We assemble service robots for hospitals, hotels and public offices. Customers now want a greeter at the entrance: a wheeled, human-shaped reception robot with a touchscreen in its chest and two arms that gesture.

1. We need 30 a year. Parts and outside work should stay under €12,000 a robot, and all tooling together under €10,000.
2. It stands 1,500 mm tall. With its arms down it must fit our transport case, 530 × 530 mm inside, and weigh at most 60 kg.
3. It drives at 0.6 m/s or more on level floors, up ramps of 1 in 20 and over 5 mm door sills.
4. It stops by itself for people and furniture and before stair edges, within 200 mm from full speed.
5. A visitor's push of 50 N on the head or screen, from any side, must not tip it.
6. It runs on 24 V, for 8 hours at an average of 45 W. One person changes the battery with the robot standing.
7. The screen's picture is at least 200 × 120 mm, with its centre 1,000 to 1,150 mm above the floor.
8. The arms greet and point, reach 500 mm from the shoulder and can hold a 0.2 kg leaflet. The head turns 50 degrees each way and nods.
9. No finger may be crushed at the neck or elbows. No cable shows outside.
10. A stop button cuts power to wheels and arms. Staff must then be able to wheel the robot away.
11. The body is glossy white and easy to wipe. From floor to waist, no vertical joint shows from the front or sides.

We are a small assembly workshop with two fitters and no hand lamination.

# The design

**What the push and the case leave me**

The case limits the base to 530 mm, so I make it 512 mm across. I count on 45 kg before ballast. A 50 N push at the middle of the head, 1.38 m up, is 69 N m about the floor. The wheel layout has to weigh it against a clear view of the floor. At 151 mm, where the upper body stands on the base, it is 50 × 1.23 = 62 N m.

| Choice | Options at these limits | Result |
|---|---|---|
| Wheels | Three contacts on a circle of 210 mm radius | 105 mm to the tipping line: 441 × 0.105 / 1.38 = 34 N. Fails |
| | Middle drive wheels, four castors, evenly spaced | 180 mm, or 57 N, but the castors stand in the quarters that the floor scanners look through |
| | Diamond: drive wheels at the sides, castors front and rear | 147 mm, or 47 N. Chosen, as the four quarters stay open; ballast to 58 kg makes it 61 N |
| Drive axle | Rigid | A castor on a 5 mm sill takes the load off both drive wheels. Fails |
| | Sprung cradle | Chosen |
| Shoulder drive | 6 N m servo, direct | 2 N m continuous against 3.8 needed. Fails |
| | The same servo with a 2:1 belt | Chosen |
| Skirt | Two formed halves | Joints show at the sides |
| | Spun in one piece | Chosen |

**Keeping four supports on the floor**

Both gearmotors hang in one cradle, pivoted 105 mm ahead of the axle. Two rubber buffers squeezed 2.5 mm give 200 N, two springs 20 N and the cradle's weight about 65 N: 285 N on the drive wheels. They can drop 105 × sin 6° = 11 mm. At the foot of a 1 in 20 ramp they need about 5 mm. Beyond the buffers' squeeze at most 85 N remains, so this robot is for good floors.

The 140 mm wheels at 100 rpm could give 0.73 m/s; the controller limits them to 0.65. The brakes could hold 2 × 6 / 0.07 = 171 N, but the cradle's pivot is 88 mm up, so braking also lifts the wheels. With a grip of 0.8 the tyres pass 0.8 × 285 / (1 + 0.8 × 88 / 105) = 137 N, or 2.4 m/s² at 58 kg. With 0.1 s of reaction it stops in about 155 mm; with a grip of 0.6, in 172.

**A column carries the body; the shells carry only each other**

A 40 × 40 × 2 steel tube runs from a saddle over the axle to the chest floor. Its weakest section is the 25 mm cable port, at about 30 MPa under the push. Drum and skirt can then be thin: 1.5 and 2 mm.

**What each axis needs and gets**

I count a third of a servo's stall torque as continuous. I allow 0.7 kg for forearm and hand, and 2 kg for the head.

| Axis | Needs | Continuous |
|---|---|---|
| Wheels, ramp | 22 + 9 rolling = 31 N; with ballast 40 N | 2 × 4.5 / 0.07 = 129 N |
| Shoulder, arm level | 2.3 forearm + 0.6 upper arm + 0.9 leaflet = 3.8 N m | 2 × 2 × 0.95 = 3.8 N m |
| Upper-arm roll | 1.6 N m | 1.8 N m |
| Elbow | 1.0 + 0.6 = 1.6 N m | 2.0 N m |
| Wrist | about 0.2 N m | 0.5 N m |
| Grip | a leaflet's weight, 2 N | 0.33 / 0.0075 = 44 N of tendon pull |
| Head pan | bearing and cable drag | 0.9 N m |
| Head tilt | 2 × 9.81 × 0.06 = 1.2 N m | 2.0 N m |

The shoulder has no reserve, so a level arm is a gesture and not a resting pose. Its 6804 bearings sit 73 mm apart. The belt pulls 3.8 / 0.0255 = 149 N, 19 mm beyond the inner one, which carries some 190 N before pretension. The small pulley has bearings of its own, so the belt doesn't pull on the servo.

The roll gears see the most tooth load: 5.9 / 0.014 = 421 N at stall, or 421 / (1 × 7 × 0.35) = 172 MPa. The roll gear is therefore 7075-T6 and its pinion C45. A push from the side can leave one drive wheel to hold 69 / 0.205 = 337 N, so the gearheads must be ordered for 340 N at the tyre, 31 mm from their faces.

One servo closes each hand. Its spool winds 7.5 × 4.19 = 31 mm of tendon per finger, and elastic cords open the fingers. A servo per finger would add eight servos to the twelve.

**Where fingers could get caught**

Inside the head, the neck collar is part of a ball of 58 mm radius about the tilt axis. The head's lip follows it with a 2 mm gap. Below it the neck is hollow rubber. The upper arm is a rubber sleeve, whose hard liners end 70 mm above the elbow axis, so its free edge folds away.

**Pieces and processes at 30 a year**

An injection mould for half a head could take most of the tooling money. Only two simple rubber moulds, the forming tools and a spinning mandrel remain.

| Pieces | Material | Process and what it asks |
|---|---|---|
| Base plate, saddle, cradle, tray, ballast | Steel S235, 4 to 8 mm | Laser; saddle and cradle bent, with an inside radius of one thickness |
| Column | Steel S235 | Sawn tube, welded to flanges |
| Drum, door | Steel S235, 1.5 mm | Rolled; the drum's weld is at the back |
| Skirt | Aluminium 3003-H14 | Spun; its narrow middle needs a split mandrel |
| Rim | ABS | Routed from plate |
| Chest front and back | ABS, 3 mm | Vacuum-formed and trimmed |
| Deck, chest frame, forks | Aluminium 5052-H32, 3 mm | Laser; bent, except deck and side plates |
| Bearing housings | Aluminium 6061-T6 | Turned, the belt drive's milled; both seats in one bore |
| Spindles | C45 at the shoulder, 7075-T6 at neck, roll and wrist | Turned |
| Head, forearms, covers, hands | PA12 | Powder-printed; 2.5 mm shells |
| Sleeves, neck gaiter | EPDM | Pressed in moulds |
| Windows | Acrylic | Laser |

Printed head and forearm halves shrink unequally. Their spigots enter slots that point at the middle of the pattern, so the halves still close and stay centred.

**Seeing, stopping and power**

Four lidars scan just above the floor, six cliff sensors look down ahead of the wheels, and two depth cameras in the waist see seats and table tops ahead. A switching strip runs round the rim.

The stop button opens two relays in series, which feed wheels and servos. A separate switch releases the spring brakes from the battery. Motors, servos, battery, sensors, screens, computer and converters are bought.

**Cables and assembly**

The main harness climbs inside the column. Arm leads pass through hollow shoulder and roll spindles, with slack at the elbows; head leads pass through the neck spindle.

The fitters hang the cradle, then add saddle, column, ballast and deck, drum and rim, battery, skirt, chest, arms and head. Hands are strung while the forearm is open. For service, the rear door has four screws and the battery tray two; tray and battery slide out together. Each gearmotor drops out with its wheel.

**Check against the brief**

1. Cost and tooling: not costed. Bus servos, printed shells and bent sheet serve the aim. Quotes for parts, outside work and tools must be in before release.
2. Size: met, 1,500 mm tall and 514 mm over the shoulder caps. Mass: met by estimate. Without cables the pieces add up to about 51 kg, and to 58 with item 5's ballast. The first robot is weighed, and ballast plates of 0.9 kg are left out until the scales show no more than 58.
3. Speed: met, 0.65 m/s. Ramps and sills: to be tested.
4. Stopping: 155 to 172 mm on the level, to be tested, as braking tips the robot forward on its springs and unloads the drive wheels. With a grip of 0.6 it would need 0.073 + 0.73² × 58 / (2 × 114) = 0.21 m from 0.73 m/s; from the controller's limit of 0.65 m/s it needs 0.065 + 0.65² × 58 / (2 × 114) = 0.17 m. Down a 1 in 20 ramp it is 0.065 + 0.65² × 58 / (2 × (114 − 28)) = 0.21 m: missed, so the controller must keep to 0.6 m/s there, for 0.18 m. At a ramp's foot only 0.6 × 85 / 1.5 = 34 N brakes: missed, until softer buffers press through those 5 mm. At a slant the cliff sensors see an edge about 180 mm ahead of the front castor, against 172: if tests overrun, they must aim further out. Nothing looks back at the height of table tops, so the controller bars reversing: with the drive wheels at its middle the robot turns on the spot, arms down, and leaves forwards.
5. Push: met by calculation, with ballast and the arms down. With castors trailing, the tipping line over the tyres' outer edges lies 160 mm from the centre of mass: at 45 kg, 441 × 0.160 / 1.38 = 51 N. With a castor swung to its worst it is about 44 N. Any turn on the spot can leave one so. Eight steel plates, 7.3 kg together, therefore bring the robot to 58 kg: 44 × 58 / 45 = 57 N. Two level arms leave 57 − 7.6 / 1.38 = 51 N, too little to spare, so only one may rise until a push test shows more. Should the rest weigh only 45 kg, the plates still make it 52 kg and 51 N, enough only with both arms down: more ballast must then be added before one may rise. They lie in two stacks on the saddle, beside the column and under the deck, and reach further ahead of the axle than behind it, to balance the battery. A push from ahead also leans the robot back on its sprung axle: at 58 kg by about a quarter of a degree, where at 45 kg 50 N could run through the whole droop, about 3 degrees.
6. Running time: met. A twentieth of the charge is kept for the brake release, so 15 Ah would leave only 7.6 h; the 18 Ah battery gives 0.95 × 24 × 18 / 45 = 9.1 h when new. Once it holds less than 8 × 45 / (0.95 × 24) = 15.8 Ah, it must be replaced. Battery change: met; tray and strap pass between the deck's posts with 3 mm to spare on each side.
7. Screen: met, 236 × 148 mm, centre at 1,069 mm.
8. Reach: met, 562 mm to the fingertip. Gestures: met, the shoulder rises to level, the upper arm turns 80 degrees out and the elbow bends 100. Head: met, 60 degrees each way and a 15 degree nod. Leaflet: to be tested, as the shoulder works at its rating. Five digits share the 44 N of tendon pull and stretch their return cords with it; the pinch that is left must be worked out.
9. Fingers: to be tested at neck and elbows. Cables: missed at the elbows, where two leads show in a slot of the forearm while the arm hangs straight. A thin rubber flap that folds with the elbow must cover the slot; whether it folds clear of leads and fingers at full bend is to be tested. The others run inside; the fingers' cords show at bent knuckles, and the buyer must say whether they count as cables.
10. Stop: met by the circuit. Wheeling away: the brakes release, but the gearheads' drag must still be measured. The arms have no brakes and sink slowly after a stop; if they can trap a hand, the shoulders need brakes.
11. Appearance: met from the front. Missed from the sides, where the edges of the drum's door show, 44 degrees round from the back. The ends of the switching strip would show there too, so they meet at the middle of the back, above the castor. Question to the buyer: may the door's edges show, as those of any battery door would? The skirt has no joint. Gloss and wiping: paint gives both on the white shells, once the printed ones are filled and sanded. The black printed pieces, such as hands and waist, are bare, rough nylon: missed for wiping, until they are sealed. The rubber sleeves stay matt: missed, unless they get a flexible gloss coat or the buyer allows it.

The model below doesn't have the elbows' flap or the softer buffers yet; both can follow before delivery.

design.py (build123d, millimetres) builds the pieces and their assembly, and ends with product, the parts list, where each made piece names the folder of its shop programs. Part 1 of 5:

FILE: design.py
"""Wheeled reception robot with a chest screen. It faces -y; its right arm is at -x."""

import math
from bisect import bisect
from collections import defaultdict, namedtuple
from contextlib import contextmanager
from functools import cache
from itertools import accumulate

from build123d import *


# ---- Axes
TRACK, WHEEL_D, CASTOR_Y = 410, 140, 210  # against tipping, all four wheels stand as far out as the rim allows
SHOULDER_X, SHOULDER_Z = 206, 1162
UPPER_ARM, FOREARM = 190, 210
TILT_Z = 1310
PAN_POSE, ELBOW_POSE, GRIP_POSE = -8, 64, 55
ROLL_POSE = {"right": -3, "left": 3}  # outward
WRIST_POSE = {"right": 0, "left": 22}  # towards palm up
PAN_RANGE, TILT_RANGE, WRIST_RANGE, ROLL_RANGE, SHOULDER_RANGE = 60, 15, 90, (-20, 80), (-20, 90)
OVERRUN, TILT_OVERRUN, FINGER_OVERRUN = 3, 1, 2  # degrees from the end of a range to its hard stop

# ---- Skin. Rows: place along the loft, half width, low, high, fullness below and above (2 is an ellipse), widest line, lean
RIM_R, RIM_BORE_R, RIM_Z, RIM_TOP, RIM_ROUND = 256, 228, 43, 65, 10
DRUM_R, DRUM_TOP, DRUM_WALL = 252, 311, 1.5
SKIRT_WALL, SKIRT_FOOT, SKIRT_TOP, SKIRT_MOUTH_R = 2, 293, 858, 82
SKIRT_HEM, SKIRT_ARCS = 317, [(610, 2), (165, 48), (162, -58), (790, -6), (205, 46)]  # radius and turn of each arc, from the hem up
WAIST_R = 95
CHEST_WALL, CHEST_SEAM, SCREEN_Y, SCREEN_Z, SCREEN_LEAN = 3, 0.25, 140, -93, 11  # chest sizes count from the shoulder axis
LEAN = math.tan(math.radians(SCREEN_LEAN))
CHEST_FRONT = [(0, 158, -292, 75, 2.6, 6, -110, 0), (45, 155, -287, 70, 2.7, 5.6, -110, 0.2 * LEAN), (80, 153, -275, 57, 2.9, 5.6, -108, 0.5 * LEAN), (110, 151, -241, 40, 3.8, 6.5, -100, 0.8 * LEAN),
               (128, 149, -216, 27, 6.5, 8.2, -95, LEAN), (136, 146, -206, 19, 8.2, 9, -93, LEAN), (SCREEN_Y, 140, -199, 13, 9, 9, -93, LEAN)]
BACK_Y = 108
CHEST_BACK = [CHEST_FRONT[0], (50, 150, -287, 72, 2.6, 5.6, -110, 0), (80, 139, -274, 62, 2.7, 5, -110, 0), (100, 121, -247, 42, 3, 4.5, -105, 0), (BACK_Y, 95, -213, 12, 3.5, 4, -100, 0)]
SHELL_WALL = 2.5
HEAD_Z, FACE_SEAM, FACE_Y, FACE_Z = 72, 85, 102, 63  # head sizes count from the tilt axis
HEAD_FRONT = [(0, 127, -47, 190, 2.15, 2.1, HEAD_Z, 0), (25, 126, -47, 188, 2.2, 2.15, 71, 0), (55, 121, -40, 174, 2.3, 2.3, 68, 0), (74, 115, -26, 159, 2.55, 2.55, 66, 0), (FACE_SEAM, 111, -17, 149, 2.9, 2.8, 65, 0)]
HEAD_BACK = [HEAD_FRONT[0], *((round(115 * math.sin(t)), round(127 * math.cos(t)), HEAD_Z - round(119 * math.cos(t)), HEAD_Z + round(118 * math.cos(t)), 2.1, 2.1, HEAD_Z, 0) for t in map(math.radians, (15, 30, 45, 60, 72, 84)))]
FACE = [(FACE_SEAM, 110, -16, 148, 2.9, 2.8, 65, 0), (94, 107, -13, 141, 3.4, 3.3, 64, 0), (100, 102, -9, 134, 4.3, 4.3, FACE_Z, 0), (FACE_Y, 98, -7, 130, 5.2, 5.2, FACE_Z, 0)]
WINDOW, WINDOW_T = (186, 120, 22), 3  # width, height, corner; thickness of all windows
EAR_X, EAR_R, EAR_FOOT_X, EAR_FOOT_R = 130, 39, 90, 78  # a flat cone blends each ear into the head
NECK_LINE = [(51, 65), (50.5, 76), (46, 87), (42, 88), (42, 107)]  # radius, height
RING_R, RING_X = 49, 161
COVER = [(-67, 41, -41, 41, 2.1, 2.1, 0, 0), (-60, 44, -44, 44, 2.2, 2.2, 0, 0), (-40, 47, -47, 47, 2.3, 2.3, 0, 0), (-15, 48, -48, 48, 2.4, 2.4, 0, 0), (10, 47, -47, 47, 2.4, 2.4, 0, 0),
         (30, 40, -41, 41, 2.3, 2.3, 0, 0), (43, 29, -29, 29, 2.2, 2.2, 0, 0), (49, 16, -16, 16, 2, 2, 0, 0), (51, 4, -4, 4, 2, 2, 0, 0)]
COVER_NECK_R, CAP_R, CAP_X, CAP_TILT = 47.5, 33, 39, 14
SLEEVE = [(14, 36, -32, 32, 2.4, 2.4, 0, 0), (30, 38, -34, 34, 2.4, 2.4, 0, 0), (45, 39, -36, 36, 2.3, 2.3, 0, 0), (85, 39, -38, 38, 2.15, 2.15, 0, 0), (122, 39, -39, 39, 2, 2, 0, 0)]  # from the elbow axis up
DISC_R, DISC_X = 28, 36
CALF = [(-29, 14, -6, 6, 2.4, 2.4, 0, 0), (-24, 24, -17, 17, 2.8, 2.8, 0, 0), (-12, 30, -27, 27, 2.8, 2.8, 0, 0), (5, 32, -30, 33, 2.7, 2.6, 0, 0), (35, 37, -33, 44, 2.3, 2.2, 3, 0), (70, 41, -35, 49, 2.1, 2.1, 5, 0),
        (110, 40, -34, 47, 2.1, 2.1, 5, 0), (150, 36, -31, 42, 2.2, 2.2, 4, 0), (182, 31, -29, 34, 2.1, 2.1, 2, 0), (FOREARM - 3, 27, -27, 27, 2, 2, 0, 0)]  # from the elbow axis to the wrist


# ---- Shared shapes

UP, DOWN = (Align.CENTER, Align.CENTER, Align.MIN), (Align.CENTER, Align.CENTER, Align.MAX)
FORWARD = Plane((0, 0, 0), (1, 0, 0), (0, -1, 0))  # sketch x across, y up, lofts run to the front
BACKWARD = Plane((0, 0, 0), (-1, 0, 0), (0, 1, 0))
DOWNWARD = Plane((0, 0, 0), (-1, 0, 0), (0, 0, -1))


def polar(r, angle):
    return r * math.cos(math.radians(angle)), r * math.sin(math.radians(angle))


def circle_of(d, count, start=0):
    return [polar(d / 2, start + 360 * k / count) for k in range(count)]


def corners(x, y):
    return [(x, y), (-x, y), (-x, -y), (x, -y)]


def block(x, y, z, mode=Mode.ADD):
    """A box between the limits x, y and z."""
    with Locations((sum(x) / 2, sum(y) / 2, sum(z) / 2)):
        Box(abs(x[1] - x[0]), abs(y[1] - y[0]), abs(z[1] - z[0]), mode=mode)


def between(rows, count):
    """Rows at even steps, on curves that pass through the given ones and never overshoot them."""
    steps = [math.hypot(b[0] - a[0], max(abs(b[i] - a[i]) for i in (1, 2, 3))) ** 0.6 for a, b in zip(rows, rows[1:])]
    rates = [[(v - u) / h for u, v in zip(a, b)] for a, b, h in zip(rows, rows[1:], steps)]
    slopes = [rates[0], *([2 * p * q / (p + q) if p * q > 0 else 0 for p, q in zip(a, b)] for a, b in zip(rates, rates[1:])), rates[-1]]
    ends, out = [0, *accumulate(steps)], []
    for i in range(count):
        s = ends[-1] * i / (count - 1)
        k = min(bisect(ends, s), len(steps)) - 1
        t, h = (s - ends[k]) / steps[k], steps[k]
        out.append([(1 + 2 * t) * (1 - t) ** 2 * a + t * (1 - t) ** 2 * h * p + t * t * (3 - 2 * t) * b + t * t * (t - 1) * h * q for a, b, p, q in zip(rows[k], rows[k + 1], slopes[k], slopes[k + 1])])
    return out


def outline(row, count):
    """Points round one section, closer together in its corners."""
    place, half, low, high, n_low, n_high, mid, lean = row
    right = []
    for rise, n in ((low - mid, n_low), (high - mid, n_high)):
        turns = [math.pi / 2 * k / 200 for k in range(201)]
        fine = [(half * math.cos(t) / r, rise * math.sin(t) / r) for t in turns for r in [(abs(math.cos(t)) ** n + math.sin(t) ** n) ** (1 / n)]]
        ways = [math.atan2(abs(b[1] - a[1]), abs(b[0] - a[0])) for a, b in zip(fine, fine[1:])]
        run = [0, *accumulate(math.dist(a, b) + 0.2 * half * abs(u - v) for a, b, u, v in zip(fine, fine[1:], ways, ways[1:] + [0]))]
        spots = [(min(bisect(run, s), 200) - 1, s) for s in (run[-1] * k / count for k in range(count + 1))]
        quarter = [[a + (b - a) * (s - run[i]) / (run[i + 1] - run[i]) for a, b in zip(fine[i], fine[i + 1])] for i, s in spots]
        right = right + quarter[1:] if right else quarter[::-1]
    ring = right + [(-u, v) for u, v in right[-2:0:-1]]
    return [Vector(u, mid + v, place + lean * (SCREEN_Z - mid - v)) for u, v in ring]


def skin(rows, at=Plane.XY, wall=0, shut=(False, False), points=8, count=14):
    """A smooth solid through rows. With wall it is the room inside, which runs 1 past an end that isn't shut."""
    rows = between(rows, count)
    net = [outline(row, points) for row in rows]
    if wall:
        inner = []
        for k, ring in enumerate(net):
            before, after, moved = net[max(k - 1, 0)], net[min(k + 1, count - 1)], []
            for i, p in enumerate(ring):
                along = after[i] - before[i]
                normal = (ring[(i + 1) % len(ring)] - ring[i - 1]).cross(along).normalized()
                q = p - normal * wall
                if k in (0, count - 1):
                    square, way = Vector(0, rows[k][7], 1).normalized(), 1 if k else -1
                    if shut[k > 0]:
                        q -= square * ((q - p).dot(square) + way * wall)
                    else:
                        q += along * ((way - (q - p).dot(square)) / along.dot(square))
                moved.append(q)
            inner.append(moved)
        net = inner
    return Solid.make_loft([Wire([Edge.make_spline([at.from_local_coords(p) for p in ring], periodic=True, parameters=list(range(len(ring) + 1)))]) for ring in net])


@cache
def chest_body(front, wall=0):
    return skin(CHEST_FRONT, FORWARD, wall, (False, True), 12, 22) if front else skin(CHEST_BACK, BACKWARD, wall, (False, True), 12, 16)


@cache
def head_body(front, wall=0):
    return skin(HEAD_FRONT, FORWARD, wall, (False, False), 8, 10) if front else skin(HEAD_BACK, BACKWARD, wall, (False, True), 8, 14)


@cache
def cover_body(wall=0):
    return skin(COVER, Plane.XY, wall, (False, True), 6, 16)


@cache
def sleeve_body(wall=0):
    return skin(SLEEVE, Plane.XY, wall, (False, False), 6, 10)


@cache
def calf_body(wall=0):
    return skin(CALF, DOWNWARD, wall, (True, False), 6, 20)


SCREEN_PLANE = Plane((0, -SCREEN_Y, SCREEN_Z), (1, 0, 0), (0, -1, LEAN))
CAP_PLANE = Plane((CAP_X, 0, -2), (0, 1, 0), (polar(1, CAP_TILT)[0], 0, polar(1, CAP_TILT)[1]))


CLEAR = {2: 2.4, 2.5: 2.9, 3: 3.4, 4: 4.5, 5: 5.5, 6: 6.6, 8: 9}  # ISO 273 medium
PILOT = 2.3  # for 2.9 tapping screws
SHEET = 3  # all aluminium brackets; bends have an inside radius of one thickness
ALONG_X = Rot(0, 90, 0)


def drill(d, depth, spots, at=Plane.XY, sink=0):
    """Holes from the plane at down to depth; sink is the countersunk screw's size."""
    with Locations(at):
        with Locations(*spots):
            Cylinder(d / 2, depth, align=DOWN, mode=Mode.SUBTRACT)
            if sink:
                Cone(d / 2, 1.12 * sink, 1.12 * sink - d / 2, align=DOWN, mode=Mode.SUBTRACT)


def facing(z, way=1):
    """The plane at height z whose holes go down, or with way -1 go up; x and y keep their sense if y is mirrored."""
    return Plane((0, 0, z), (1, 0, 0), (0, 0, way))


def rod(d, start, end, mode=Mode.ADD):
    with Locations(Plane(start, z_dir=Vector(end) - Vector(start))):
        Cylinder(d / 2, (Vector(end) - Vector(start)).length, align=UP, mode=mode)


def strip(path, t, y0, y1):
    """Sheet of thickness t from y0 to y1, bent at right angles along the middle line path (x, z)."""
    path = [Vector(p) for p in path]
    normals = [(b - a).normalized().rotate(Axis.Z, 90) * (t / 2) for a, b in zip(path, path[1:])]
    shifts = [normals[0], *(a + b for a, b in zip(normals, normals[1:])), normals[-1]]
    with BuildSketch() as section:
        with BuildLine():
            Polyline(*(p + s for p, s in zip(path, shifts)), *(p - s for p, s in zip(path[::-1], shifts[::-1])), close=True)
        make_face()
        for k in range(1, len(path) - 1):
            left = math.copysign(1, normals[k - 1].cross(normals[k]).Z)
            for side, radius in ((left, t), (-left, 2 * t)):
                fillet(section.vertices().sort_by_distance(path[k] + shifts[k] * side)[0], radius)
    return Solid.extrude(Plane.XZ.offset(-y0) * section.face(), (0, y1 - y0, 0))


def stepped(steps, start=0, inside=False):
    """Points (radius, z) of diameters and lengths in a row, with their free edges chamfered."""
    points, z, way = [], start, 1 if inside else -1
    for k, (d, length) in enumerate(steps):
        for other, at, on in ((k - 1, z, 1), (k + 1, z + length, -1)):
            drop = way * (steps[other][0] - d) / 2 if 0 <= other < len(steps) else 9
            edge = 0.5 if drop > 2 else 0.3
            points += [(d / 2 + way * edge, at), (d / 2, at + on * edge)][::on] if drop > 0.5 else [(d / 2, at + on * 0.5 * (drop > 0))]
        z += length
    return points


def turned(profile):
    outer, inner = profile
    with BuildSketch() as half:
        with BuildLine():
            Polyline(*outer, *(inner[::-1] or [(0, outer[-1][1]), (0, outer[0][1])]), close=True)
        make_face()
    return Solid.revolve(Plane.XZ * half.face(), 360, Axis.Z)


def spun(*points):
    """A solid of revolution about z from its section."""
    return turned((points[:-1], points[-1:]))


def sector(r0, r1, z0, z1, angle):
    """From +y towards +x."""
    return Solid.revolve(Face(Wire.make_polygon([(0, r0, z0), (0, r1, z0), (0, r1, z1), (0, r0, z1)])), angle, Axis((0, 0, 0), (0, 0, -1)))


def lug(r, z, middle, half):
    """Part of a ring about z between the limits r and z, half degrees to each side of middle."""
    return sector(*r, *z, 2 * half).rotate(Axis.Z, middle - 90 + half)


# ---- Standard parts

CAP_HEAD = {2: (3.8, 1.5), 2.5: (4.5, 2), 3: (5.5, 2.5), 4: (7, 3), 5: (8.5, 4), 6: (10, 5), 8: (13, 6)}  # head, key
BUTTON_HEAD = {3: (5.7, 1.65, 2), 4: (7.6, 2.2, 2.5)}  # head, height, key
BEARINGS = {624: (4, 13, 5), 686: (6, 13, 5), 6803: (17, 26, 5), 6804: (20, 32, 7), 6805: (25, 37, 7), 6901: (12, 24, 6)}
IDLER_SEAT = BEARINGS[624][1] + 0.03  # reamed, for a 624 or 686, whose ring is bonded in
SHAFT_NUTS = {12: (22, 4), 15: (25, 5), 20: (32, 6), 25: (38, 7)}  # DIN 981, KM 1 to KM 5, by thread: outside, height
KEY, SMALL_KEY, LARGE_KEY = (4, 4, 16), (3, 3, 10), (6, 6, 20)  # DIN 6885 A
KEYSEAT, KEYWAY = {KEY: 2.5, SMALL_KEY: 1.8, LARGE_KEY: 3.5}, {KEY: 1.8, SMALL_KEY: 1.8, LARGE_KEY: 2.8}  # depths in shaft and hub
WASHERS = {"Washer M3": (3.2, 7, 0.5), "Large washer M4": (4.3, 12, 1)}  # bore, outside, thickness
DOWEL = (5, 12)


def screw_with(head, d, length, key, top, tip=0.1):
    with BuildPart() as screw:
        add(spun((0, -length), (d / 2 - tip * d, -length), (d / 2, -length + (0.1 * d if tip < 0.2 else 0.8 * d)), *head, (0, top)))
        with BuildSketch(Plane.XY.offset(top)):
            if key:
                RegularPolygon(key / 2, 6, major_radius=False)
            else:
                Rectangle(d, 0.7)
                Rectangle(0.7, d)
        extrude(amount=-0.45 * d, mode=Mode.SUBTRACT)
    return screw.part


def make_cap_screw(d, length):
    head, key = CAP_HEAD[d]
    return screw_with([(d / 2, 0), (head / 2, 0), (head / 2, 0.9 * d), (head / 2 - 0.1 * d, d)], d, length, key, d)


def make_button_screw(d, length):
    head, high, key = BUTTON_HEAD[d]
    return screw_with([(d / 2, 0), (head / 2, 0), (head / 2, 0.2 * high), (0.4 * head, 0.65 * high), (0.24 * head, high)], d, length, key, high)


def make_sunk_screw(d, length):
    return screw_with([(d / 2, -0.62 * d), (1.12 * d, 0)], d, length, 1.3 if d == 2 else 1.5, 0)


def make_tapping_screw(d, length):
    return screw_with([(d / 2, 0), (2.75, 0), (2.75, 1.4), (1.8, 2.4)], d, length, 0, 2.4, 0.4)


def make_bearing_ring(number, outer):
    d, big, wide = BEARINGS[number]
    split = d + 0.32 * (big - d)
    bore, out = (split + 0.4, big) if outer else (d, split)
    with BuildPart() as ring:
        add(spun((bore / 2 + 0.3, 0), (out / 2 - 0.3 * outer, 0), (out / 2, 0.3), (out / 2, wide - 0.3), (out / 2 - 0.3 * outer, wide), (bore / 2 + 0.3, wide), (bore / 2, wide - 0.3), (bore / 2, 0.3)))
    return ring.part


def make_pin(d, length):
    with BuildPart() as pin:
        Cylinder(d / 2, length, align=UP)
        chamfer(pin.edges().filter_by(GeomType.CIRCLE), 0.2)
    return pin.part


def make_sleeve(bore, outside, length):
    with BuildPart() as sleeve:
        Cylinder(outside / 2, length, align=UP)
        Cylinder(bore / 2, length, align=UP, mode=Mode.SUBTRACT)
    return sleeve.part


def make_nut(d, flats, high):
    with BuildPart() as nut:
        with BuildSketch():
            RegularPolygon(flats / 2, 6, major_radius=False)
            Circle(d / 2, mode=Mode.SUBTRACT)
        extrude(amount=high)
    return nut.part


def make_lock_nut():
    with BuildPart() as nut:
        add(make_nut(8, 13, 6.8))
        add(spun((4, 6.8), (6.1, 6.8), (5.2, 9.2), (4, 9.2)))
    return nut.part


def make_shaft_nut(d):
    outside, high = SHAFT_NUTS[d]
    with BuildPart() as nut:
        add(spun((d / 2, 0), (outside / 2 - 2.3, 0), (outside / 2, 1.3), (outside / 2, high), (d / 2, high)))
        with PolarLocations(outside / 2, 4, 45):
            Box(4, 4, 2 * high, mode=Mode.SUBTRACT)
    return nut.part


def make_key(size):
    with BuildPart() as key:
        with BuildSketch():
            SlotOverall(size[2], size[0])
        extrude(amount=size[1])
    return key.part


def key_seat(d, size, z):
    """The floor of a keyseat on the +x side of a shaft."""
    return Plane((d / 2 - KEYSEAT[size], 0, z), (0, 0, 1), (1, 0, 0)).location


def keyway(d, size):
    block((0, d / 2 + KEYWAY[size]), (-size[0] / 2, size[0] / 2), (-100, 100), Mode.SUBTRACT)


def make_hex_bolt(d, length, flats, high):
    with BuildPart() as bolt:
        with BuildSketch():
            RegularPolygon(flats / 2, 6, major_radius=False)
        extrude(amount=high)
        Cylinder(d / 2, length, align=DOWN)
    return bolt.part


CLINCH_HOLE = 5.4  # for a self-clinching nut M4


def make_clinch_nut():
    with BuildPart() as nut:
        add(spun((2, -0.9), (CLINCH_HOLE / 2, -0.9), (CLINCH_HOLE / 2, 0), (3.95, 0), (3.95, 2), (2, 2)))
    return nut.part


def make_grommet(hole, bore, outside, panel):
    """The quick-fit kind, whose tapered lip is pushed through the panel; the panel lies under z = 0."""
    with BuildPart() as grommet:
        add(spun((bore / 2, 2), (outside / 2, 2), (outside / 2, 0), (hole / 2, 0), (hole / 2, -panel), (hole / 2 + 1.2, -panel), (hole / 2 - 0.5, -panel - 3), (bore / 2, -panel - 3)))
        fillet(grommet.faces().sort_by(Axis.Z)[-1].edges(), 0.8)
    return grommet.part


def make_cable_tie(bundle):
    with BuildPart() as tie:
        add(make_sleeve(bundle, bundle + 2.4, 3.6))
        block((bundle / 2, bundle / 2 + 4.6), (-3.2, 3.2), (0, 6.2))
    return tie.part


# Self-adhesive foam takes up the tolerances wherever a unit is clamped
BATTERY_PAD, SKIRT_PAD, SCREEN_PAD, BAR_PAD = (150, 40, 6), (25, 12, 6), (50, 12, 3), (25, 6, 3)


def make_pad(pad):
    with BuildPart() as foam:
        Box(*pad, align=UP)
    return foam.part


def squeezed(pad):
    return pad[2] * 2 / 3


# ---- Bus servos. The case lies under z = 0 and runs along +x; the horn turns about z

Servo = namedtuple("Servo", "length width height horn_d horn_h horn_pcd horn_screw screw front_holes side_holes")
SMALL_SERVO = Servo(34, 20, 23, 14, 3.5, 9, 2, 2, [], (0, 14))
SERVO = Servo(45, 25, 32, 20, 4.5, 14, 2.5, 2.5, [(x, y) for x in (14, 28) for y in (-9, 9)], ())
LARGE_SERVO = Servo(61, 40, 41, 26, 5, 22, 2.5, 3, [(x, y) for x in (19, 35) for y in (-15, 15)], ())
SERVO_THREAD, IDLER_SCREW = 6, 4  # depth of the case's threads; thread in its back, in line with the horn
HORN_RECESS = (5, 2)  # in the middle of each horn


def servo_sockets(s):
    """The three-pole bus sockets in the back and in the far end."""
    end = s.length - s.width / 2
    return Vector(end - 7, 0, -s.height), Vector(end, 0, 7 - s.height)


def servo_threads(s):
    holes = [(s.screw, (x, y, 0), (x, y, -SERVO_THREAD)) for x, y in s.front_holes]
    holes += [(s.screw, (x, side * s.width / 2, -s.height / 2), (x, side * (s.width / 2 - SERVO_THREAD), -s.height / 2)) for x in s.side_holes for side in (-1, 1)]
    return holes + [(IDLER_SCREW, (0, 0, -s.height), (0, 0, 7 - s.height))] * (s == SERVO)


def horn_threads(s):
    return [(s.horn_screw, (x, y, s.horn_h), (x, y, 0.2)) for x, y in circle_of(s.horn_pcd, 4, 45)]


def make_servo_case(s):
    back, end = servo_sockets(s)
    with BuildPart() as case:
        block((-s.width / 2, end.X), (-s.width / 2, s.width / 2), (-s.height, 0))
        fillet(case.edges().filter_by(Axis.Z), 3)
        drill(6.1, 8.1, [(0, 0)])
        for d, a, b in servo_threads(s):
            rod(d, a, b, Mode.SUBTRACT)
        with Locations(back):
            Box(4, 10, 6, mode=Mode.SUBTRACT)
        with Locations(end):
            Box(6, 10, 4, mode=Mode.SUBTRACT)
    return case.part


def make_servo_horn(s):
    with BuildPart() as horn:
        add(spun((0, -8), (3, -8), (3, 0.2), (s.horn_d / 2, 0.2), (s.horn_d / 2, s.horn_h), (0, s.horn_h)))
        drill(*HORN_RECESS, [(0, 0)], facing(s.horn_h))
        for d, a, b in horn_threads(s):
            rod(d, a, b, Mode.SUBTRACT)
    return horn.part


# ---- Spindles in two ball bearings. The housing stands on its plate at z = 0; the output flange is above, the keyed wheel and its nut below the plate

Unit = namedtuple("Unit", "bearing outside length pcd screws screw cover_screws gap flange flange_pcd flange_screws flange_screw bore tail key key_z thread")
ROLL = Unit(6803, 40, 22, 33, 3, 3, 0, 1, 36, 28, 4, 3, 11, 20.5, SMALL_KEY, -8, 15)  # upper arms and wrists
SHOULDER = Unit(6804, 50, 82, 41, 4, 4, 3, 6, 44, 30, 3, 4, 10, 33, LARGE_KEY, -14, 20)  # its bore leaves 1.5 of wall under the keyseat
NECK = Unit(6805, 54, 72, 46, 4, 4, 3, 5, 44, 34, 4, 3, 18, 20.5, SMALL_KEY, -6.5, 25)
DRIVE = Unit(6901, 40, 25, 0, 0, 0, 0, 1, 30, LARGE_SERVO.horn_pcd, 4, LARGE_SERVO.horn_screw, 0, 31, KEY, -14, 12)  # takes the belt's pull off the shoulder servo
SHOULDER_DOWELS = circle_of(SHOULDER.flange_pcd, 3)[1:]
LIP, FLANGE_T, BLIND = 2, 5, 9  # housing's lip, spindle's flange, depth of blind threads


def reach(u):
    return u.length + u.gap + FLANGE_T


def shaft_d(u):
    return BEARINGS[u.bearing][0]


def wheel_length(u):
    """From the bearing to the nut."""
    return u.tail - SHAFT_NUTS[u.thread][1]


def plate_spots(u):
    return circle_of(u.pcd, u.screws, 180 / u.screws)


def flange_spots(u):
    return circle_of(u.flange_pcd, u.flange_screws, 180 / u.flange_screws)


def retainer_d(u):
    """Hole of the plate and of the lip, which touch the outer rings only."""
    return BEARINGS[u.bearing][1] - 2.5


def collar_d(u):
    """Shoulder of spindle and wheel, which touch the inner rings only."""
    return shaft_d(u) + 3


def housing_profile(u):
    """The outer rings slide into an H7 bore, and are clamped between lip, spacer and plate."""
    return stepped([(u.outside, u.length)]), stepped([(BEARINGS[u.bearing][1], u.length - LIP), (retainer_d(u), LIP)], inside=True)


def make_housing(u):
    with BuildPart() as housing:
        add(turned(housing_profile(u)))
        drill(u.screw, BLIND, plate_spots(u), facing(0, -1))
        if u.cover_screws:
            drill(3, BLIND, circle_of(u.pcd, u.cover_screws), facing(u.length))
    return housing.part


def spacer_profile(u, inner=False):
    """One between the outer rings and one, of the same length, between the inner; the outer keeps the inner near the middle until the spindle is in."""
    d, big, wide = BEARINGS[u.bearing]
    outside, bore = (collar_d(u), d + 0.2) if inner else (big - 0.2, collar_d(u) + 1.2)
    return stepped([(outside, u.length - LIP - 2 * wide)]), stepped([(bore, u.length - LIP - 2 * wide)], inside=True)


def make_turned(profile):
    with BuildPart() as piece:
        add(turned(profile))
    return piece.part


def spindle_profile(u):
    """The seat is g6 and slides in by hand; the nut on its end clamps wheel, inner rings and inner spacer against the collar."""
    end = (SHAFT_NUTS[u.thread][1] + 2) * (u.thread < shaft_d(u))  # a smaller nut lets the pinion pass
    steps = [(u.thread, end)] * (end > 0) + [(shaft_d(u) - 0.01, u.tail + u.length - LIP - end), (collar_d(u) - (u == DRIVE), LIP + u.gap), (u.flange, FLANGE_T)]
    return stepped(steps, -u.tail), stepped([(u.bore, u.tail + reach(u))], -u.tail, True) if u.bore else []


def make_spindle(u):
    with BuildPart() as spindle:
        add(turned(spindle_profile(u)))
        add(key_seat(shaft_d(u), u.key, u.key_z) * make_key(u.key), mode=Mode.SUBTRACT)
        if u == DRIVE:
            drill(CLEAR[u.flange_screw], FLANGE_T, flange_spots(u), facing(reach(u) - FLANGE_T, -1), u.flange_screw)
        else:
            drill(u.flange_screw, FLANGE_T, flange_spots(u), facing(reach(u)))
        if u == SHOULDER:
            drill(DOWEL[0] - 0.02, FLANGE_T, SHOULDER_DOWELS, facing(reach(u)))
    return spindle.part


DRIVE_BLOCK = (-DRIVE.outside / 2, 41), (-DRIVE.outside / 2, DRIVE.outside / 2), (0, reach(DRIVE) + LARGE_SERVO.horn_h)  # x runs along the servo's case
DRIVE_BORES = [(BEARINGS[DRIVE.bearing][1], DRIVE.length - LIP), (retainer_d(DRIVE), LIP), (DRIVE.flange + 2, DRIVE_BLOCK[2][1] - DRIVE.length)]


def make_drive_block():
    """Holds the small pulley's bearings and the servo in line; four screws clamp it between side plate and servo."""
    with BuildPart() as housing:
        block(*DRIVE_BLOCK)
        for (d, length), top in zip(DRIVE_BORES, accumulate(length for _, length in DRIVE_BORES)):
            drill(d, length, [(0, 0)], facing(top))
        add(spun((0, 0), (DRIVE_BORES[0][0] / 2 + 0.4, 0), (DRIVE_BORES[0][0] / 2, 0.4), (0, 0.4)), mode=Mode.SUBTRACT)
        drill(CLEAR[LARGE_SERVO.screw], DRIVE_BLOCK[2][1], LARGE_SERVO.front_holes, facing(DRIVE_BLOCK[2][1]))
    return housing.part


# ---- Spur gears, 20 degrees

Gear = namedtuple("Gear", "module teeth hub_d hub_length")
ROLL_GEAR, ROLL_PINION, WRIST_PINION = Gear(1, 28, 25, 5), Gear(1, 28, 22, 5), Gear(1, 17, 14, 6)
NECK_GEAR, NECK_PINION = Gear(1.5, 28, 34, 3), Gear(1.5, 28, 24, 2)
FACE_WIDTH, BACKLASH, SPIGOT = 7, 0.12, (HORN_RECESS[0] - 0.02, 1.5)
JOURNAL = [(7.6, 1), (BEARINGS[686][0] - 0.01, BEARINGS[686][2])]  # the roll pinion's free end runs in a bearing of its own


def centres(a, b):
    return a.module * (a.teeth + b.teeth) / 2


def tooth_outline(g):
    pitch, involute = g.module * g.teeth / 2, lambda a: math.tan(a) - a
    base, root, tip = pitch * math.cos(math.radians(20)), pitch - 1.25 * g.module, pitch + g.module
    half = lambda r: math.degrees((math.pi * g.module / 2 - BACKLASH) / (2 * pitch) + involute(math.radians(20)) - involute(math.acos(min(1, base / r))))
    radii = [root, max(base, pitch - 0.8 * g.module), pitch + 0.2 * g.module, tip]
    edges = []
    for k in range(g.teeth):
        rise, fall = ([polar(r, 360 * k / g.teeth + side * half(r)) for r in radii] for side in (-1, 1))
        edges += [Edge.make_line(*rise[:2]), Edge.make_three_point_arc(*rise[1:]), Edge.make_line(rise[-1], fall[-1]), Edge.make_three_point_arc(*fall[:0:-1]), Edge.make_line(fall[1], fall[0]),
                  Edge.make_line(fall[0], polar(root, 360 * (k + 1) / g.teeth - half(root)))]
    return Wire(edges)


def gear_profile(g, u):
    steps = [(g.module * (g.teeth + 2), FACE_WIDTH), (g.hub_d, g.hub_length), (collar_d(u), SHEET + 0.5)]
    return stepped(steps, -wheel_length(u)), stepped([(shaft_d(u) + 0.02, wheel_length(u))], -wheel_length(u), True)


def pinion_profile(g):
    """From the horn's face; the spigot centres it there, and countersunk screws leave it no play."""
    return stepped([SPIGOT, (g.hub_d, g.hub_length), (g.module * (g.teeth + 2), FACE_WIDTH), *JOURNAL * (g == ROLL_PINION)], -SPIGOT[1]), []


def pinion_spots(s):
    return circle_of(s.horn_pcd, 2 if s == SMALL_SERVO else 4, 45)


def cut_teeth(g, z):
    gaps = Face(Wire.make_circle(g.module * g.teeth), [tooth_outline(g)])
    add(Solid.extrude(Pos(0, 0, z) * gaps, (0, 0, FACE_WIDTH)), mode=Mode.SUBTRACT)


def make_gear(g, u):
    with BuildPart() as gear:
        add(turned(gear_profile(g, u)))
        cut_teeth(g, -wheel_length(u))
        keyway(shaft_d(u), u.key)
    return gear.part


def make_pinion(g, s):
    with BuildPart() as pinion:
        add(turned(pinion_profile(g)))
        cut_teeth(g, g.hub_length)
        drill(CLEAR[s.horn_screw], g.hub_length + FACE_WIDTH, pinion_spots(s), facing(g.hub_length + FACE_WIDTH), s.horn_screw)
    return pinion.part


# ---- Shoulder belt, HTD 5M, 15 wide

BELT_PITCH, BELT_W, BELT_TEETH, BELT_BACK, BELT_LAND = 5, 15, 60, 1.2, 0.57
BELT_TOOTH = [(0.6, 1.9), (1.1, 1.5), (1.45, 0)]  # half a tooth: along the belt, depth
BIG_TEETH, SMALL_TEETH, BELT_Z = 32, 16, -15.5
PULLEY_HUB = {BIG_TEETH: 38, SMALL_TEETH: 20}
BIG_R, SMALL_R = (n * BELT_PITCH / math.tau for n in (BIG_TEETH, SMALL_TEETH))
SLACK_LENGTH = BELT_TEETH * BELT_PITCH - math.pi * (BIG_R + SMALL_R)
BELT_C = (SLACK_LENGTH + math.sqrt(SLACK_LENGTH**2 - 8 * (BIG_R - SMALL_R) ** 2)) / 4
BELT_LEAN = math.asin((BIG_R - SMALL_R) / BELT_C)


def belt_point(s, h):
    """The point s along the pitch line from the far side of the large pulley, and h outside it."""
    s = (s + BELT_TEETH * BELT_PITCH / 2) % (BELT_TEETH * BELT_PITCH) - BELT_TEETH * BELT_PITCH / 2
    side, s, wrap, run = math.copysign(1, s), abs(s), math.pi / 2 + BELT_LEAN, BELT_C * math.cos(BELT_LEAN)
    if s < BIG_R * wrap + run:
        turn, on = min(s / BIG_R, wrap), max(s - BIG_R * wrap, 0)
        return -(BIG_R + h) * math.cos(turn) + on * math.sin(turn), side * ((BIG_R + h) * math.sin(turn) + on * math.cos(turn))
    turn = (BELT_TEETH * BELT_PITCH / 2 - s) / SMALL_R
    return BELT_C + (SMALL_R + h) * math.cos(turn), side * (SMALL_R + h) * math.sin(turn)


def make_belt():
    tooth = [(-u, depth) for u, depth in BELT_TOOTH[::-1]] + BELT_TOOTH
    leave = BIG_R * (math.pi / 2 + BELT_LEAN)
    meet = leave + BELT_C * math.cos(BELT_LEAN)
    back = [belt_point(s, BELT_BACK) for s in (-leave, 0, leave, meet, BELT_TEETH * BELT_PITCH / 2, -meet)]
    with BuildPart() as belt:
        with BuildSketch():
            with BuildLine():
                ThreePointArc(*back[:3])
                Line(*back[2:4])
                ThreePointArc(*back[3:])
                Line(back[5], back[0])
            make_face()
            Polygon(*[belt_point(k * BELT_PITCH + u, 0.05 - BELT_LAND - depth) for k in range(BELT_TEETH) for u, depth in tooth][::-1], align=None, mode=Mode.SUBTRACT)
        extrude(amount=BELT_W / 2, both=True)
    return belt.part


def pulley_teeth(count, z):
    """A toothed rim between two flanges, centred on z."""
    r = count * BELT_PITCH / math.tau - BELT_LAND
    add(spun((0, z - 9.5), (r + 2.4, z - 9.5), (r + 2.4, z - 8.5), (r, z - 8.5), (r, z + 8.5), (r + 2.4, z + 8.5), (r + 2.4, z + 9.5), (0, z + 9.5)))
    add(groove_set(r, count, z), mode=Mode.SUBTRACT)


def groove_set(r, count, z):
    with BuildSketch() as grooves:
        with PolarLocations(r + 0.4, count):
            SlotOverall(5.2, 3.2)
    return [Solid.extrude(Pos(0, 0, z - 8.5) * face, (0, 0, 17)) for face in grooves.faces()]


def make_pulley(teeth, u):
    """Its keyway is that of DIN 6885 for its bore."""
    with BuildPart() as pulley:
        pulley_teeth(teeth, BELT_Z)
        rod(PULLEY_HUB[teeth], (0, 0, -wheel_length(u)), (0, 0, BELT_Z))
        rod(collar_d(u), (0, 0, BELT_Z), (0, 0, 0))
        drill(shaft_d(u) + 0.02, wheel_length(u), [(0, 0)])
        keyway(shaft_d(u), u.key)
    return pulley.part


# ---- Forks of elbows and neck. The base lies on z = 0 against the spindle; the servo's horn drives the +x cheek, a ball bearing carries the other

FORK_X, CHEEK_R, SPINE_X = 24, 16, 22.5  # inside of the cheeks; outside of the plate that carries the servo
ROLL_PLATE_Z, NECK_PLATE_Z = -38, 31  # from the shoulder axis
ELBOW_FORK = UPPER_ARM + ROLL_PLATE_Z - reach(ROLL)
NECK_FORK = TILT_Z - SHOULDER_Z - NECK_PLATE_Z - reach(NECK)
SLEEVE_SCREWS, DISC_SCREW_Z = corners(6.5, 24), 42
IDLER_X = FORK_X + (SHEET - BEARINGS[624][2]) / 2
IDLER_LENGTH = IDLER_X - (SERVO.height - SPINE_X + SHEET)
IDLER_PROFILE = [*stepped([(9, IDLER_LENGTH - 1)]), (3.2, IDLER_LENGTH - 1), (3.2, IDLER_LENGTH)], [(2.1, 0), (2.1, IDLER_LENGTH)]
PAN_TONGUE, PAN_LUG_R, TILT_FINGER, TILT_STOP_R = (12, 37), 32.5, (16, 38), 34  # width and reach of what meets the neck's stops
TILT_STOPS = [polar(TILT_STOP_R, 90 + side * (TILT_RANGE + TILT_OVERRUN + math.degrees(math.asin((TILT_FINGER[0] + CAP_HEAD[4][0]) / 2 / TILT_STOP_R)))) for side in (-1, 1)]  # two screw heads
ELBOW_STOP_R, ELBOW_STOP_ANGLE, ELBOW_STOP_SCREW, HEEL_R = 18, 30, 4, 20  # at the straight arm, a heel on the forearm's spine meets a screw in the horn cheek; degrees from above the axis to the back
ELBOW_STOP = polar(ELBOW_STOP_R, 90 - ELBOW_STOP_ANGLE)  # y, z


def make_fork(length, elbow):
    x, m, u = FORK_X + SHEET / 2, SHEET / 2, ROLL if elbow else NECK
    with BuildPart() as fork:
        add(strip([(-x, length), (-x, m), (x, m), (x, length)], SHEET, -CHEEK_R, CHEEK_R))
        for side in (-1, 1):
            rod(2 * CHEEK_R, (side * FORK_X, 0, length), (side * (FORK_X + SHEET), 0, length))
        if elbow:
            with BuildSketch():
                flat = FORK_X - SHEET
                Polygon((flat, -CHEEK_R), (flat, CHEEK_R), (10, 29), (-10, 29), (-flat, CHEEK_R), (-flat, -CHEEK_R), (-10, -29), (10, -29), align=None)
            extrude(amount=SHEET)
            drill(3, SHEET, SLEEVE_SCREWS, facing(SHEET))
            rod(3, (-30, 0, length - DISC_SCREW_Z), (30, 0, length - DISC_SCREW_Z), Mode.SUBTRACT)
            drill(ELBOW_STOP_SCREW, SHEET, [(-ELBOW_STOP[0], length - ELBOW_STOP[1])], Plane.YZ.offset(FORK_X + SHEET))
        else:
            block((-PAN_TONGUE[0] / 2, PAN_TONGUE[0] / 2), (-PAN_TONGUE[1], 0), (0, SHEET))
            block((FORK_X, FORK_X + SHEET), (-TILT_FINGER[0] / 2, TILT_FINGER[0] / 2), (length, length + TILT_FINGER[1]))
        drill(CLEAR[3], SHEET, flange_spots(u), facing(SHEET))
        drill(u.bore + 1, SHEET, [(0, 0)], facing(SHEET))
        drill(CLEAR[SERVO.horn_screw], SHEET, [(y, z + length) for y, z in circle_of(SERVO.horn_pcd, 4, 45)], Plane.YZ.offset(FORK_X + SHEET), SERVO.horn_screw)
        drill(IDLER_SEAT, SHEET, [(0, length)], Plane.YZ.offset(-FORK_X))
    return fork.part


def make_elbow_cheek(side):
    """Half the elbow's fork, which is too deep to bend in one."""
    with BuildPart() as cheek:
        add(make_fork(ELBOW_FORK, True))
        block((side * 0.25, side * 40), (-40, 40), (-1, 200), Mode.INTERSECT)
    return cheek.part


def servo_seat(at):
    """Hole for the horn and countersunk screw holes in a plate; at is the plate's outer face, with x along the case."""
    drill(SERVO.horn_d + 1, SHEET, [(0, 0)], at)
    drill(CLEAR[SERVO.screw], SHEET, SERVO.front_holes, at, SERVO.screw)


# ---- Base

PLATE_R, PLATE_T, DRUM_RING_BORE, DRUM_RING_T = 250, 6, 456, 4
PLATE_TOP, LEDGE_Z = RIM_TOP + PLATE_T, SKIRT_FOOT - squeezed(SKIRT_PAD)  # the skirt's lip stands on the drum's upper ring
RIM_SCREWS, RIM_SCREW_Z, SKIRT_PAD_R, SKIRT_PADS = circle_of(474, 8, 22.5), 45, 244, 6
EDGE_R, EDGE_Z, EDGE_ENDS, EDGE_LEAD = 249, (53, 64.5), 90, (96, 58.5, 3.5)  # the rim's outer face is a safety edge; angle of its ends; angle, height and hole of its lead
SADDLE_X, SADDLE_Y, SADDLE_FOOT, SADDLE_TOP, SADDLE_T = 150, 44, 76, 145, 4
SADDLE_SCREWS, MOTOR_PORT_D, MOTOR_PORT_X, MOTOR_PORT_Z = [*corners(45, 65), *corners(130, 65)], 20, 42, 93
AXLE_Z, MOTOR_X, MOTOR_D, MOTOR_LENGTH, MOTOR_PILOT, MOTOR_SCREWS = WHEEL_D / 2, 174, 60, 150, 32, circle_of(47, 4, 45)
SHAFT_D, SHAFT_LENGTH, WHEEL_W, HUB_START, BUNDLE_D = 12, 34, 40, 13, 15
WHEEL_KEY = key_seat(SHAFT_D, KEY, (HUB_START + SHAFT_LENGTH) / 2)
WELL_X, WELL_Y, WELL_CORNER, MOTOR_WELL_Y = (180, 229), 75, 8, 38  # a gearmotor drops out with its wheel; a spanner reaches its bolts behind the wheel

# Both gearmotors hang in a cradle that swings down. On a level floor both castors stand, and two buffers, squeezed by 100 N each, press the wheels down.
# Over a dip, two light springs of 10 N each and the cradle's weight keep the wheels on the floor for 11 mm.
CRADLE_T, CRADLE_TOP, CRADLE_Y, CRADLE_TAIL, DROOP = 5, 111, 33, 50, 6  # DROOP in degrees
PIVOT_Y, PIVOT_Z, PIVOT_R, BUSH, PIVOT_SCREW = -105, 88, 12, (10, 12, 7, 18, 1), (10, 13)  # bush: bore, outside, length, flange, its thickness; screw: shoulder, thread
LUG_T, LUG_FOOT, LUG_TAB = 8, 36, 20
LUG_X = MOTOR_X - BUSH[4] - 0.3  # outer face
BUFFER, BUFFER_SQUEEZE, SPRING_X, SPRING = (20, 20, 18), 2.5, 120, (25, 1.5, SADDLE_TOP - SADDLE_T - CRADLE_TOP, 48)  # buffer: diameter, height, stud; spring: outside, wire, fitted, free
SEAT_PILOT = 10
SEAT_PROFILE = stepped([(SEAT_PILOT, CRADLE_T - 1), (BUFFER[0], SPRING[2] - BUFFER[1] + BUFFER_SQUEEZE)], 1 - CRADLE_T), []

# Against a visitor's push, a stack of steel plates lies on the saddle at each side of the column; screws count from the buffer's stud
BALLAST_W, BALLAST_Y, BALLAST_T, BALLAST_LAYERS, BALLAST_SCREWS = 116, (-80, 46), 8, 4, corners(24, 26)

COLUMN, COLUMN_WALL, COLUMN_FLANGE_T, COLUMN_TOP = 40, 2, 6, 906
COLUMN_FOOT_SCREWS, COLUMN_HEAD_SCREWS, COLUMN_HEAD = corners(42, 22), corners(38, 26), (100, 76)
COLUMN_LENGTH, COLUMN_PORT_Z, COLUMN_PORT_D = COLUMN_TOP - SADDLE_TOP - 2 * COLUMN_FLANGE_T, 207, 25
DECK_Z, DECK_R, DECK_X, DECK_Y, POSTS = 181, 222, 172, -105, [(side * x, y) for side in (-1, 1) for x, y in ((140, 150), (70, -92))]

# The battery lies on a tray that rests on the saddle's foot and the drum's ring, and slides out through the door.
TRAY_Z, TRAY_T, TRAY_W, TRAY_Y, TRAY_SCREWS = PLATE_TOP + DRUM_RING_T, 4, 130, (52, 241), [(-50, 232), (50, 232)]
BATTERY, BATTERY_Y, BATTERY_Z, BATTERY_PLAY, STRAP_T, STRAP_W = (220, 150, 90), 127, TRAY_Z + TRAY_T + squeezed(BATTERY_PAD), 2, 2, 40
TERMINALS = [(x, BATTERY[1] / 2 + 6, 64) for x in (-30, -55)]  # plus, minus
STRAP_H = BATTERY[2] + 2 * squeezed(BATTERY_PAD) + STRAP_T
STRAP_X = BATTERY[0] / 2 + BATTERY_PLAY + STRAP_T + 18  # to the ends of its feet, which pass between the deck's posts
STRAP_SCREWS = corners(STRAP_X - 9, 10)
CASTOR_D, CASTOR_W, CASTOR_GAP, CASTOR_H, CASTOR_TRAIL, CASTOR_STEM = 50, 48, 15, 61, 16, 12
CASTORS, CASTOR_ROOM = {"front": (0, -CASTOR_Y), "rear": (0, CASTOR_Y)}, (46, 11)  # radius and height of the rim's pocket, in which one swivels
BOSS_D = 16
BOSS_PROFILE = stepped([(BOSS_D + 4, RIM_TOP - CASTOR_H), (BOSS_D, CASTOR_STEM - RIM_TOP + CASTOR_H)]), []

# At the back of the drum; angles count from its seam towards +x
SWITCH_ANGLE, SOCKET_ANGLE, RELEASE_ANGLE, PANEL_Z, SWITCH_HOLE, SOCKET_HOLE = 52, 62, -52, 250, 22.5, 16.5
PANEL_RISE = 3  # switches and socket stay inside the safety edge
DOOR_R, DOOR_ANGLE, DOOR_Z, DOORWAY_ANGLE, DOORWAY_Z = DRUM_R + 0.1, 44, (67, 290), 40, (TRAY_Z - 1, 278)  # to the battery, the fuse, the boards and their plugs

DOOR_SCREWS = [(side * 42, z) for side in (-1, 1) for z in (125, 255)]

Module = namedtuple("Module", "length width height")  # a cased unit with an ear at each end
MOTOR_DRIVER, CONVERTER, CONTROLLER = Module(100, 64, 32), Module(58, 56, 28), Module(62, 84, 22)
COMPUTER, AMPLIFIER, DISTRIBUTOR = Module(70, 90, 32), Module(70, 50, 20), Module(50, 42, 16)
DECK_UNITS = {"Motor driver": (MOTOR_DRIVER, (-115, -45), 90), "Servo converter": (CONVERTER, (65, -40), 90), "Logic converter": (CONVERTER, (125, -40), 90), "Sensor converter": (CONVERTER, (118, 110), 0), "Chassis controller": (CONTROLLER, (-115, 85), 90)}
POWER_BOARD, POWER_BOARD_AT, BUS_BOARD, BOARD_T, BOARD_LIFT = (130, 120), (0, 140), (110, 80), 1.6, 5
POWER_PLUGS = {"battery": (-52, 9), "switch": (-38, 41), "charge": (-36, 54), "logic": (-10, 54), "sensors": (4, 54), "motors": (18, 41), "servos": (36, 41), "stop": (-40, -23), "controller": (0, -54),
               "release": (-45, -33), "right brake": (-49, -54), "left brake": (-38, -54), "brake output": (-27, -54)}
BUS_ROWS = {32: ("left roll", "left arm", "tilt", "right arm", "right roll"), -32: ("left shoulder", "left hand", "pan", "right hand", "right shoulder")}
BUS_PLUGS = {"supply": (-46, 0), "host": (13, -7), **{name: (18 * (k - 2), y) for y, row in BUS_ROWS.items() for k, name in enumerate(row)}}

# Under the base plate, behind the rim, a lidar stands in each open quarter between the wheels and sees into the others' shadows; they scan 37 above the floor
LIDAR, LIDAR_TURRET, LIDAR_R, LIDAR_ANGLES = Module(39, 39, 11), (35, 33.5), 177, (40, 140, 220, 320)  # angles from the front
# Three cliff sensors at each end look through slots under the rim at the floor 200 ahead of them: one beside the castor, and one outside each wheel's track
CLIFF_SENSOR, CLIFF_Z, CLIFF_DIP, CLIFF_SLOT = Module(24, 14, 10), 50, 14, (18, 8)  # height of the lenses, and degrees under the level; width and depth of a slot
CLIFF_LENSES = [(-177, 120, -22), (76, 203, 0), (177, 120, 22)]  # x, how far towards that end, and degrees towards +x
HOLDER, HOLDER_SCREWS, HOLDER_FOOT = (42, 28), [(-12, -22), (12, -22)], 3  # width and length; thickness under the screws
ENDS = {"front": -1, "rear": 1}
SENSOR_PORTS, SENSOR_PORT_D = {name: (-135, end * 90) for name, end in ENDS.items()}, 16


def ear_spots(m):
    return [(side * (m.length / 2 + 5), 0) for side in (-1, 1)]


def socket_spots(m, end):
    """Mouths of the sockets in one end of a unit."""
    count = int(m.width // 14)
    return [(end * m.length / 2, 14 * (k - (count - 1) / 2), 0.6 * m.height) for k in range(count)]


def board_spots(size):
    return corners(size[0] / 2 - 4.5, size[1] / 2 - 4.5)


def make_module(m):
    with BuildPart() as unit:
        with BuildSketch(Plane.XY.offset(1)):
            RectangleRounded(m.length, m.width, 3)
        extrude(amount=m.height - 1)
        with GridLocations(0, 7, 1, int(m.width // 7) - 1), Locations((0, 0, m.height)):
            Box(m.length - 24, 3, 6, mode=Mode.SUBTRACT)  # cooling ribs
        with Locations(*socket_spots(m, -1), *socket_spots(m, 1)):
            Box(6, 10, 7, mode=Mode.SUBTRACT)
        with GridLocations(m.length + 6, 0, 2, 1):
            Box(14, 16, 3, align=UP)  # it stands on its ears
        drill(CLEAR[3], 3, ear_spots(m), facing(3))
    return unit.part


def lidar_places():
    """Each hangs by its back, with its socket towards the middle."""
    return [Rot(0, 0, angle) * Pos(0, -LIDAR_R, RIM_TOP) * Rot(180, 0, 0) for angle in LIDAR_ANGLES]


def holder_places(end):
    """On the base plate's underside, over a cliff sensor's lenses; y runs along its beam and z down."""
    return [Pos(x, end * y, RIM_TOP) * Rot(0, 0, 90 + end * (90 - turn)) * Rot(180, 0, 0) for x, y, turn in CLIFF_LENSES]


def behind_lenses(m):
    """From the middle of a sensor's front to the middle of the back that it hangs by."""
    return Pos(0, -m.width / 2, -m.height / 2)


CLIFF_SEAT = Pos(0, 0, RIM_TOP - CLIFF_Z) * Rot(CLIFF_DIP, 0, 0) * behind_lenses(CLIFF_SENSOR)  # on its holder


def sensor_sockets(m):
    """The cliff sensors are chained, and so have two."""
    return [(x, -m.width / 2, m.height / 2) for x in ((-5.5, 5.5) if m == CLIFF_SENSOR else (0,))]


def make_sensor(m):
    with BuildPart() as sensor:
        with BuildSketch():
            RectangleRounded(m.length, m.width, 2)
        extrude(amount=m.height)
        Box(m.length + 18, 8, 3, align=UP)
        drill(CLEAR[3], 3, ear_spots(m), facing(3))
        with Locations(*sensor_sockets(m)):
            Box(8, 6, 4, mode=Mode.SUBTRACT)
        if m == LIDAR:
            Cylinder(LIDAR_TURRET[0] / 2, LIDAR_TURRET[1], align=UP)
        else:
            drill(m.length / 6, 1, [(side * m.length / 6, m.height / 2) for side in (-1, 1)], BACKWARD.offset(m.width / 2))  # lenses
    return sensor.part


def make_cliff_holder():
    """A wedge that aims a cliff sensor at the floor"""
    with BuildPart() as holder:
        with BuildSketch():
            RectangleRounded(*HOLDER, 3, align=(Align.CENTER, Align.MAX))
        extrude(amount=RIM_TOP - CLIFF_Z)
        split(bisect_by=Plane(CLIFF_SEAT), keep=Keep.BOTTOM)
        drill(CLEAR[3], HOLDER_FOOT, HOLDER_SCREWS, facing(HOLDER_FOOT))
        drill(8, 5, HOLDER_SCREWS, facing(HOLDER_FOOT + 5))
        drill(PILOT, 10, ear_spots(CLIFF_SENSOR), CLIFF_SEAT)
    return holder.part


def make_board(size):
    with BuildPart() as board:
        with BuildSketch():
            RectangleRounded(*size, 2)
            with Locations(*board_spots(size)):
                Circle(1.6, mode=Mode.SUBTRACT)
        extrude(amount=BOARD_T)
    return board.part


def wheel_wells():
    with BuildSketch() as wells:
        with GridLocations(sum(WELL_X), 0, 2, 1):
            RectangleRounded(WELL_X[1] - WELL_X[0], 2 * WELL_Y, WELL_CORNER)
    return wells.sketch


def make_rim():
    high, (angle, z, d) = RIM_TOP - RIM_Z, EDGE_LEAD
    with BuildPart() as rim:
        with BuildSketch(Plane.XZ) as section:
            with Locations((RIM_BORE_R, 0)):
                Rectangle(EDGE_R - RIM_BORE_R, high, align=Align.MIN)
            fillet(section.vertices().group_by(Axis.X)[-1].sort_by(Axis.Y)[0], RIM_ROUND)
        revolve(axis=Axis.Z)
        extrude(wheel_wells(), amount=high, mode=Mode.SUBTRACT)
        drill(2 * CASTOR_ROOM[0], CASTOR_ROOM[1], CASTORS.values(), facing(0, -1))
        with Locations(*[Pos(0, 0, -RIM_TOP) * at for end in ENDS.values() for at in holder_places(end)]):
            Box(CLIFF_SLOT[0], 60, CLIFF_SLOT[1], align=(Align.CENTER, Align.MIN, Align.MAX), mode=Mode.SUBTRACT)
        drill(CLEAR[4], high, RIM_SCREWS, facing(0, -1))
        drill(8, RIM_SCREW_Z - RIM_Z, RIM_SCREWS, facing(0, -1))  # the heads stand half out
        rod(d, (*polar(RIM_BORE_R - 1, angle), z - RIM_Z), (*polar(RIM_R, angle), z - RIM_Z), Mode.SUBTRACT)
    return rim.part


def make_safety_edge():
    """A rubber switching strip, stuck round the rim; its ends meet at the back."""
    with BuildPart() as edge:
        with BuildSketch(Plane.XZ.rotated((0, 0, EDGE_ENDS))) as section:
            with Locations((EDGE_R, EDGE_Z[0])):
                Rectangle(RIM_R - EDGE_R, EDGE_Z[1] - EDGE_Z[0], align=Align.MIN)
            fillet(section.vertices().group_by(Axis.X)[-1], 4)
        revolve(axis=Axis.Z, revolution_arc=359.5)
    return edge.part


def make_base_plate():
    with BuildPart() as plate:
        with BuildSketch():
            Circle(PLATE_R)
            add(wheel_wells(), mode=Mode.SUBTRACT)
            Rectangle(2 * WELL_X[0] + 2, 2 * MOTOR_WELL_Y, mode=Mode.SUBTRACT)
            for side in (-1, 1):
                with Locations((side * (MOTOR_X + 12), -WELL_Y)):
                    RectangleRounded(30, WELL_Y, 3, align=(Align.CENTER, Align.MIN), mode=Mode.SUBTRACT)  # for the cradle's arm
                with Locations((side * (LUG_X - LUG_T / 2), PIVOT_Y)):
                    Rectangle(LUG_T + 0.3, LUG_TAB + 0.3, mode=Mode.SUBTRACT)
        extrude(amount=PLATE_T)
        hung = [(at, ear_spots(LIDAR)) for at in lidar_places()] + [(at, HOLDER_SCREWS) for end in ENDS.values() for at in holder_places(end)]
        ears = [tuple((at * Pos(*p)).position)[:2] for at, spots in hung for p in spots]
        for d, spots in ((CLEAR[4], RIM_SCREWS), (5, SADDLE_SCREWS + POSTS + TRAY_SCREWS), (3, ears), (BOSS_D + 0.3, CASTORS.values()), (SENSOR_PORT_D, SENSOR_PORTS.values())):
            drill(d, PLATE_T, spots, facing(PLATE_T))
    return plate.part


def drum_panel(angle, z, r=DRUM_R):
    """A place on the drum; its z points outward."""
    return Rot(0, 0, 90 - angle) * Pos(r, 0, z) * ALONG_X


def drum_holes():
    """Diameter, angle and height."""
    return [(SWITCH_HOLE, SWITCH_ANGLE, PANEL_Z), (SOCKET_HOLE, SOCKET_ANGLE, PANEL_Z), (SWITCH_HOLE, RELEASE_ANGLE, PANEL_Z), *((CLINCH_HOLE, angle, z) for angle, z in DOOR_SCREWS)]


def make_drum():
    with BuildPart() as drum:
        Cylinder(DRUM_R, DRUM_TOP - RIM_TOP, align=UP, rotation=(0, 0, 90))
        Cylinder(DRUM_R - DRUM_WALL, DRUM_TOP - RIM_TOP, align=UP, rotation=(0, 0, 90), mode=Mode.SUBTRACT)
        add(sector(DRUM_R - 5, DRUM_R + 5, *(z - RIM_TOP for z in DOORWAY_Z), 2 * DOORWAY_ANGLE), rotation=(0, 0, DOORWAY_ANGLE), mode=Mode.SUBTRACT)
        for d, angle, z in drum_holes():
            drill(d, 10, [(0, 0)], drum_panel(angle, z - RIM_TOP, DRUM_R + 5))
    return drum.part


def make_door():
    with BuildPart() as door:
        add(sector(DOOR_R, DOOR_R + DRUM_WALL, 0, DOOR_Z[1] - DOOR_Z[0], 2 * DOOR_ANGLE))
        for angle, z in DOOR_SCREWS:
            drill(CLEAR[5], 10, [(0, 0)], drum_panel(angle + DOOR_ANGLE, z - DOOR_Z[0], DRUM_R + 5))
    return door.part


def make_drum_ring():
    with BuildPart() as ring:
        with BuildSketch():
            Circle(DRUM_R - DRUM_WALL)
            Circle(DRUM_RING_BORE / 2, mode=Mode.SUBTRACT)
            add(wheel_wells(), mode=Mode.SUBTRACT)
        extrude(amount=DRUM_RING_T)
        drill(4, DRUM_RING_T, RIM_SCREWS, facing(DRUM_RING_T))
        drill(CLEAR[5], DRUM_RING_T, TRAY_SCREWS, facing(DRUM_RING_T))
    return ring.part


def make_saddle():
    """Drawn on its back: x is the robot's y."""
    m, wall, foot = SADDLE_T / 2, SADDLE_Y - SADDLE_T / 2, SADDLE_TOP - PLATE_TOP - SADDLE_T / 2
    with BuildPart() as saddle:
        add(strip([(-SADDLE_FOOT, foot), (-wall, foot), (-wall, m), (wall, m), (wall, foot), (SADDLE_FOOT, foot)], SADDLE_T, -SADDLE_X, SADDLE_X))
        drill(CLEAR[8], SADDLE_T, [(y, x) for x, y in COLUMN_FOOT_SCREWS], facing(SADDLE_T))
        drill(CLEAR[5], SADDLE_T, [(y, x) for x, y in SADDLE_SCREWS], facing(foot + m))
        drill(6, SADDLE_T, [(0, -SPRING_X), (0, SPRING_X)], facing(SADDLE_T))
        drill(4, SADDLE_T, [(y, side * SPRING_X + x) for side in (-1, 1) for x, y in BALLAST_SCREWS], facing(SADDLE_T))
        drill(MOTOR_PORT_D, SADDLE_T, [(x, SADDLE_TOP - MOTOR_PORT_Z) for x in (-MOTOR_PORT_X, MOTOR_PORT_X)], Plane.YZ.offset(SADDLE_T - SADDLE_Y))
    return saddle.part


def make_ballast_plate():
    """The hole in its middle clears the buffer's stud."""
    with BuildPart() as plate:
        with BuildSketch(), Locations((0, sum(BALLAST_Y) / 2)):
            RectangleRounded(BALLAST_W, BALLAST_Y[1] - BALLAST_Y[0], 5)
        extrude(amount=BALLAST_T)
        drill(CLEAR[4], BALLAST_T, BALLAST_SCREWS, facing(BALLAST_T))
        drill(8, BALLAST_T, [(0, 0)], facing(BALLAST_T))
    return plate.part
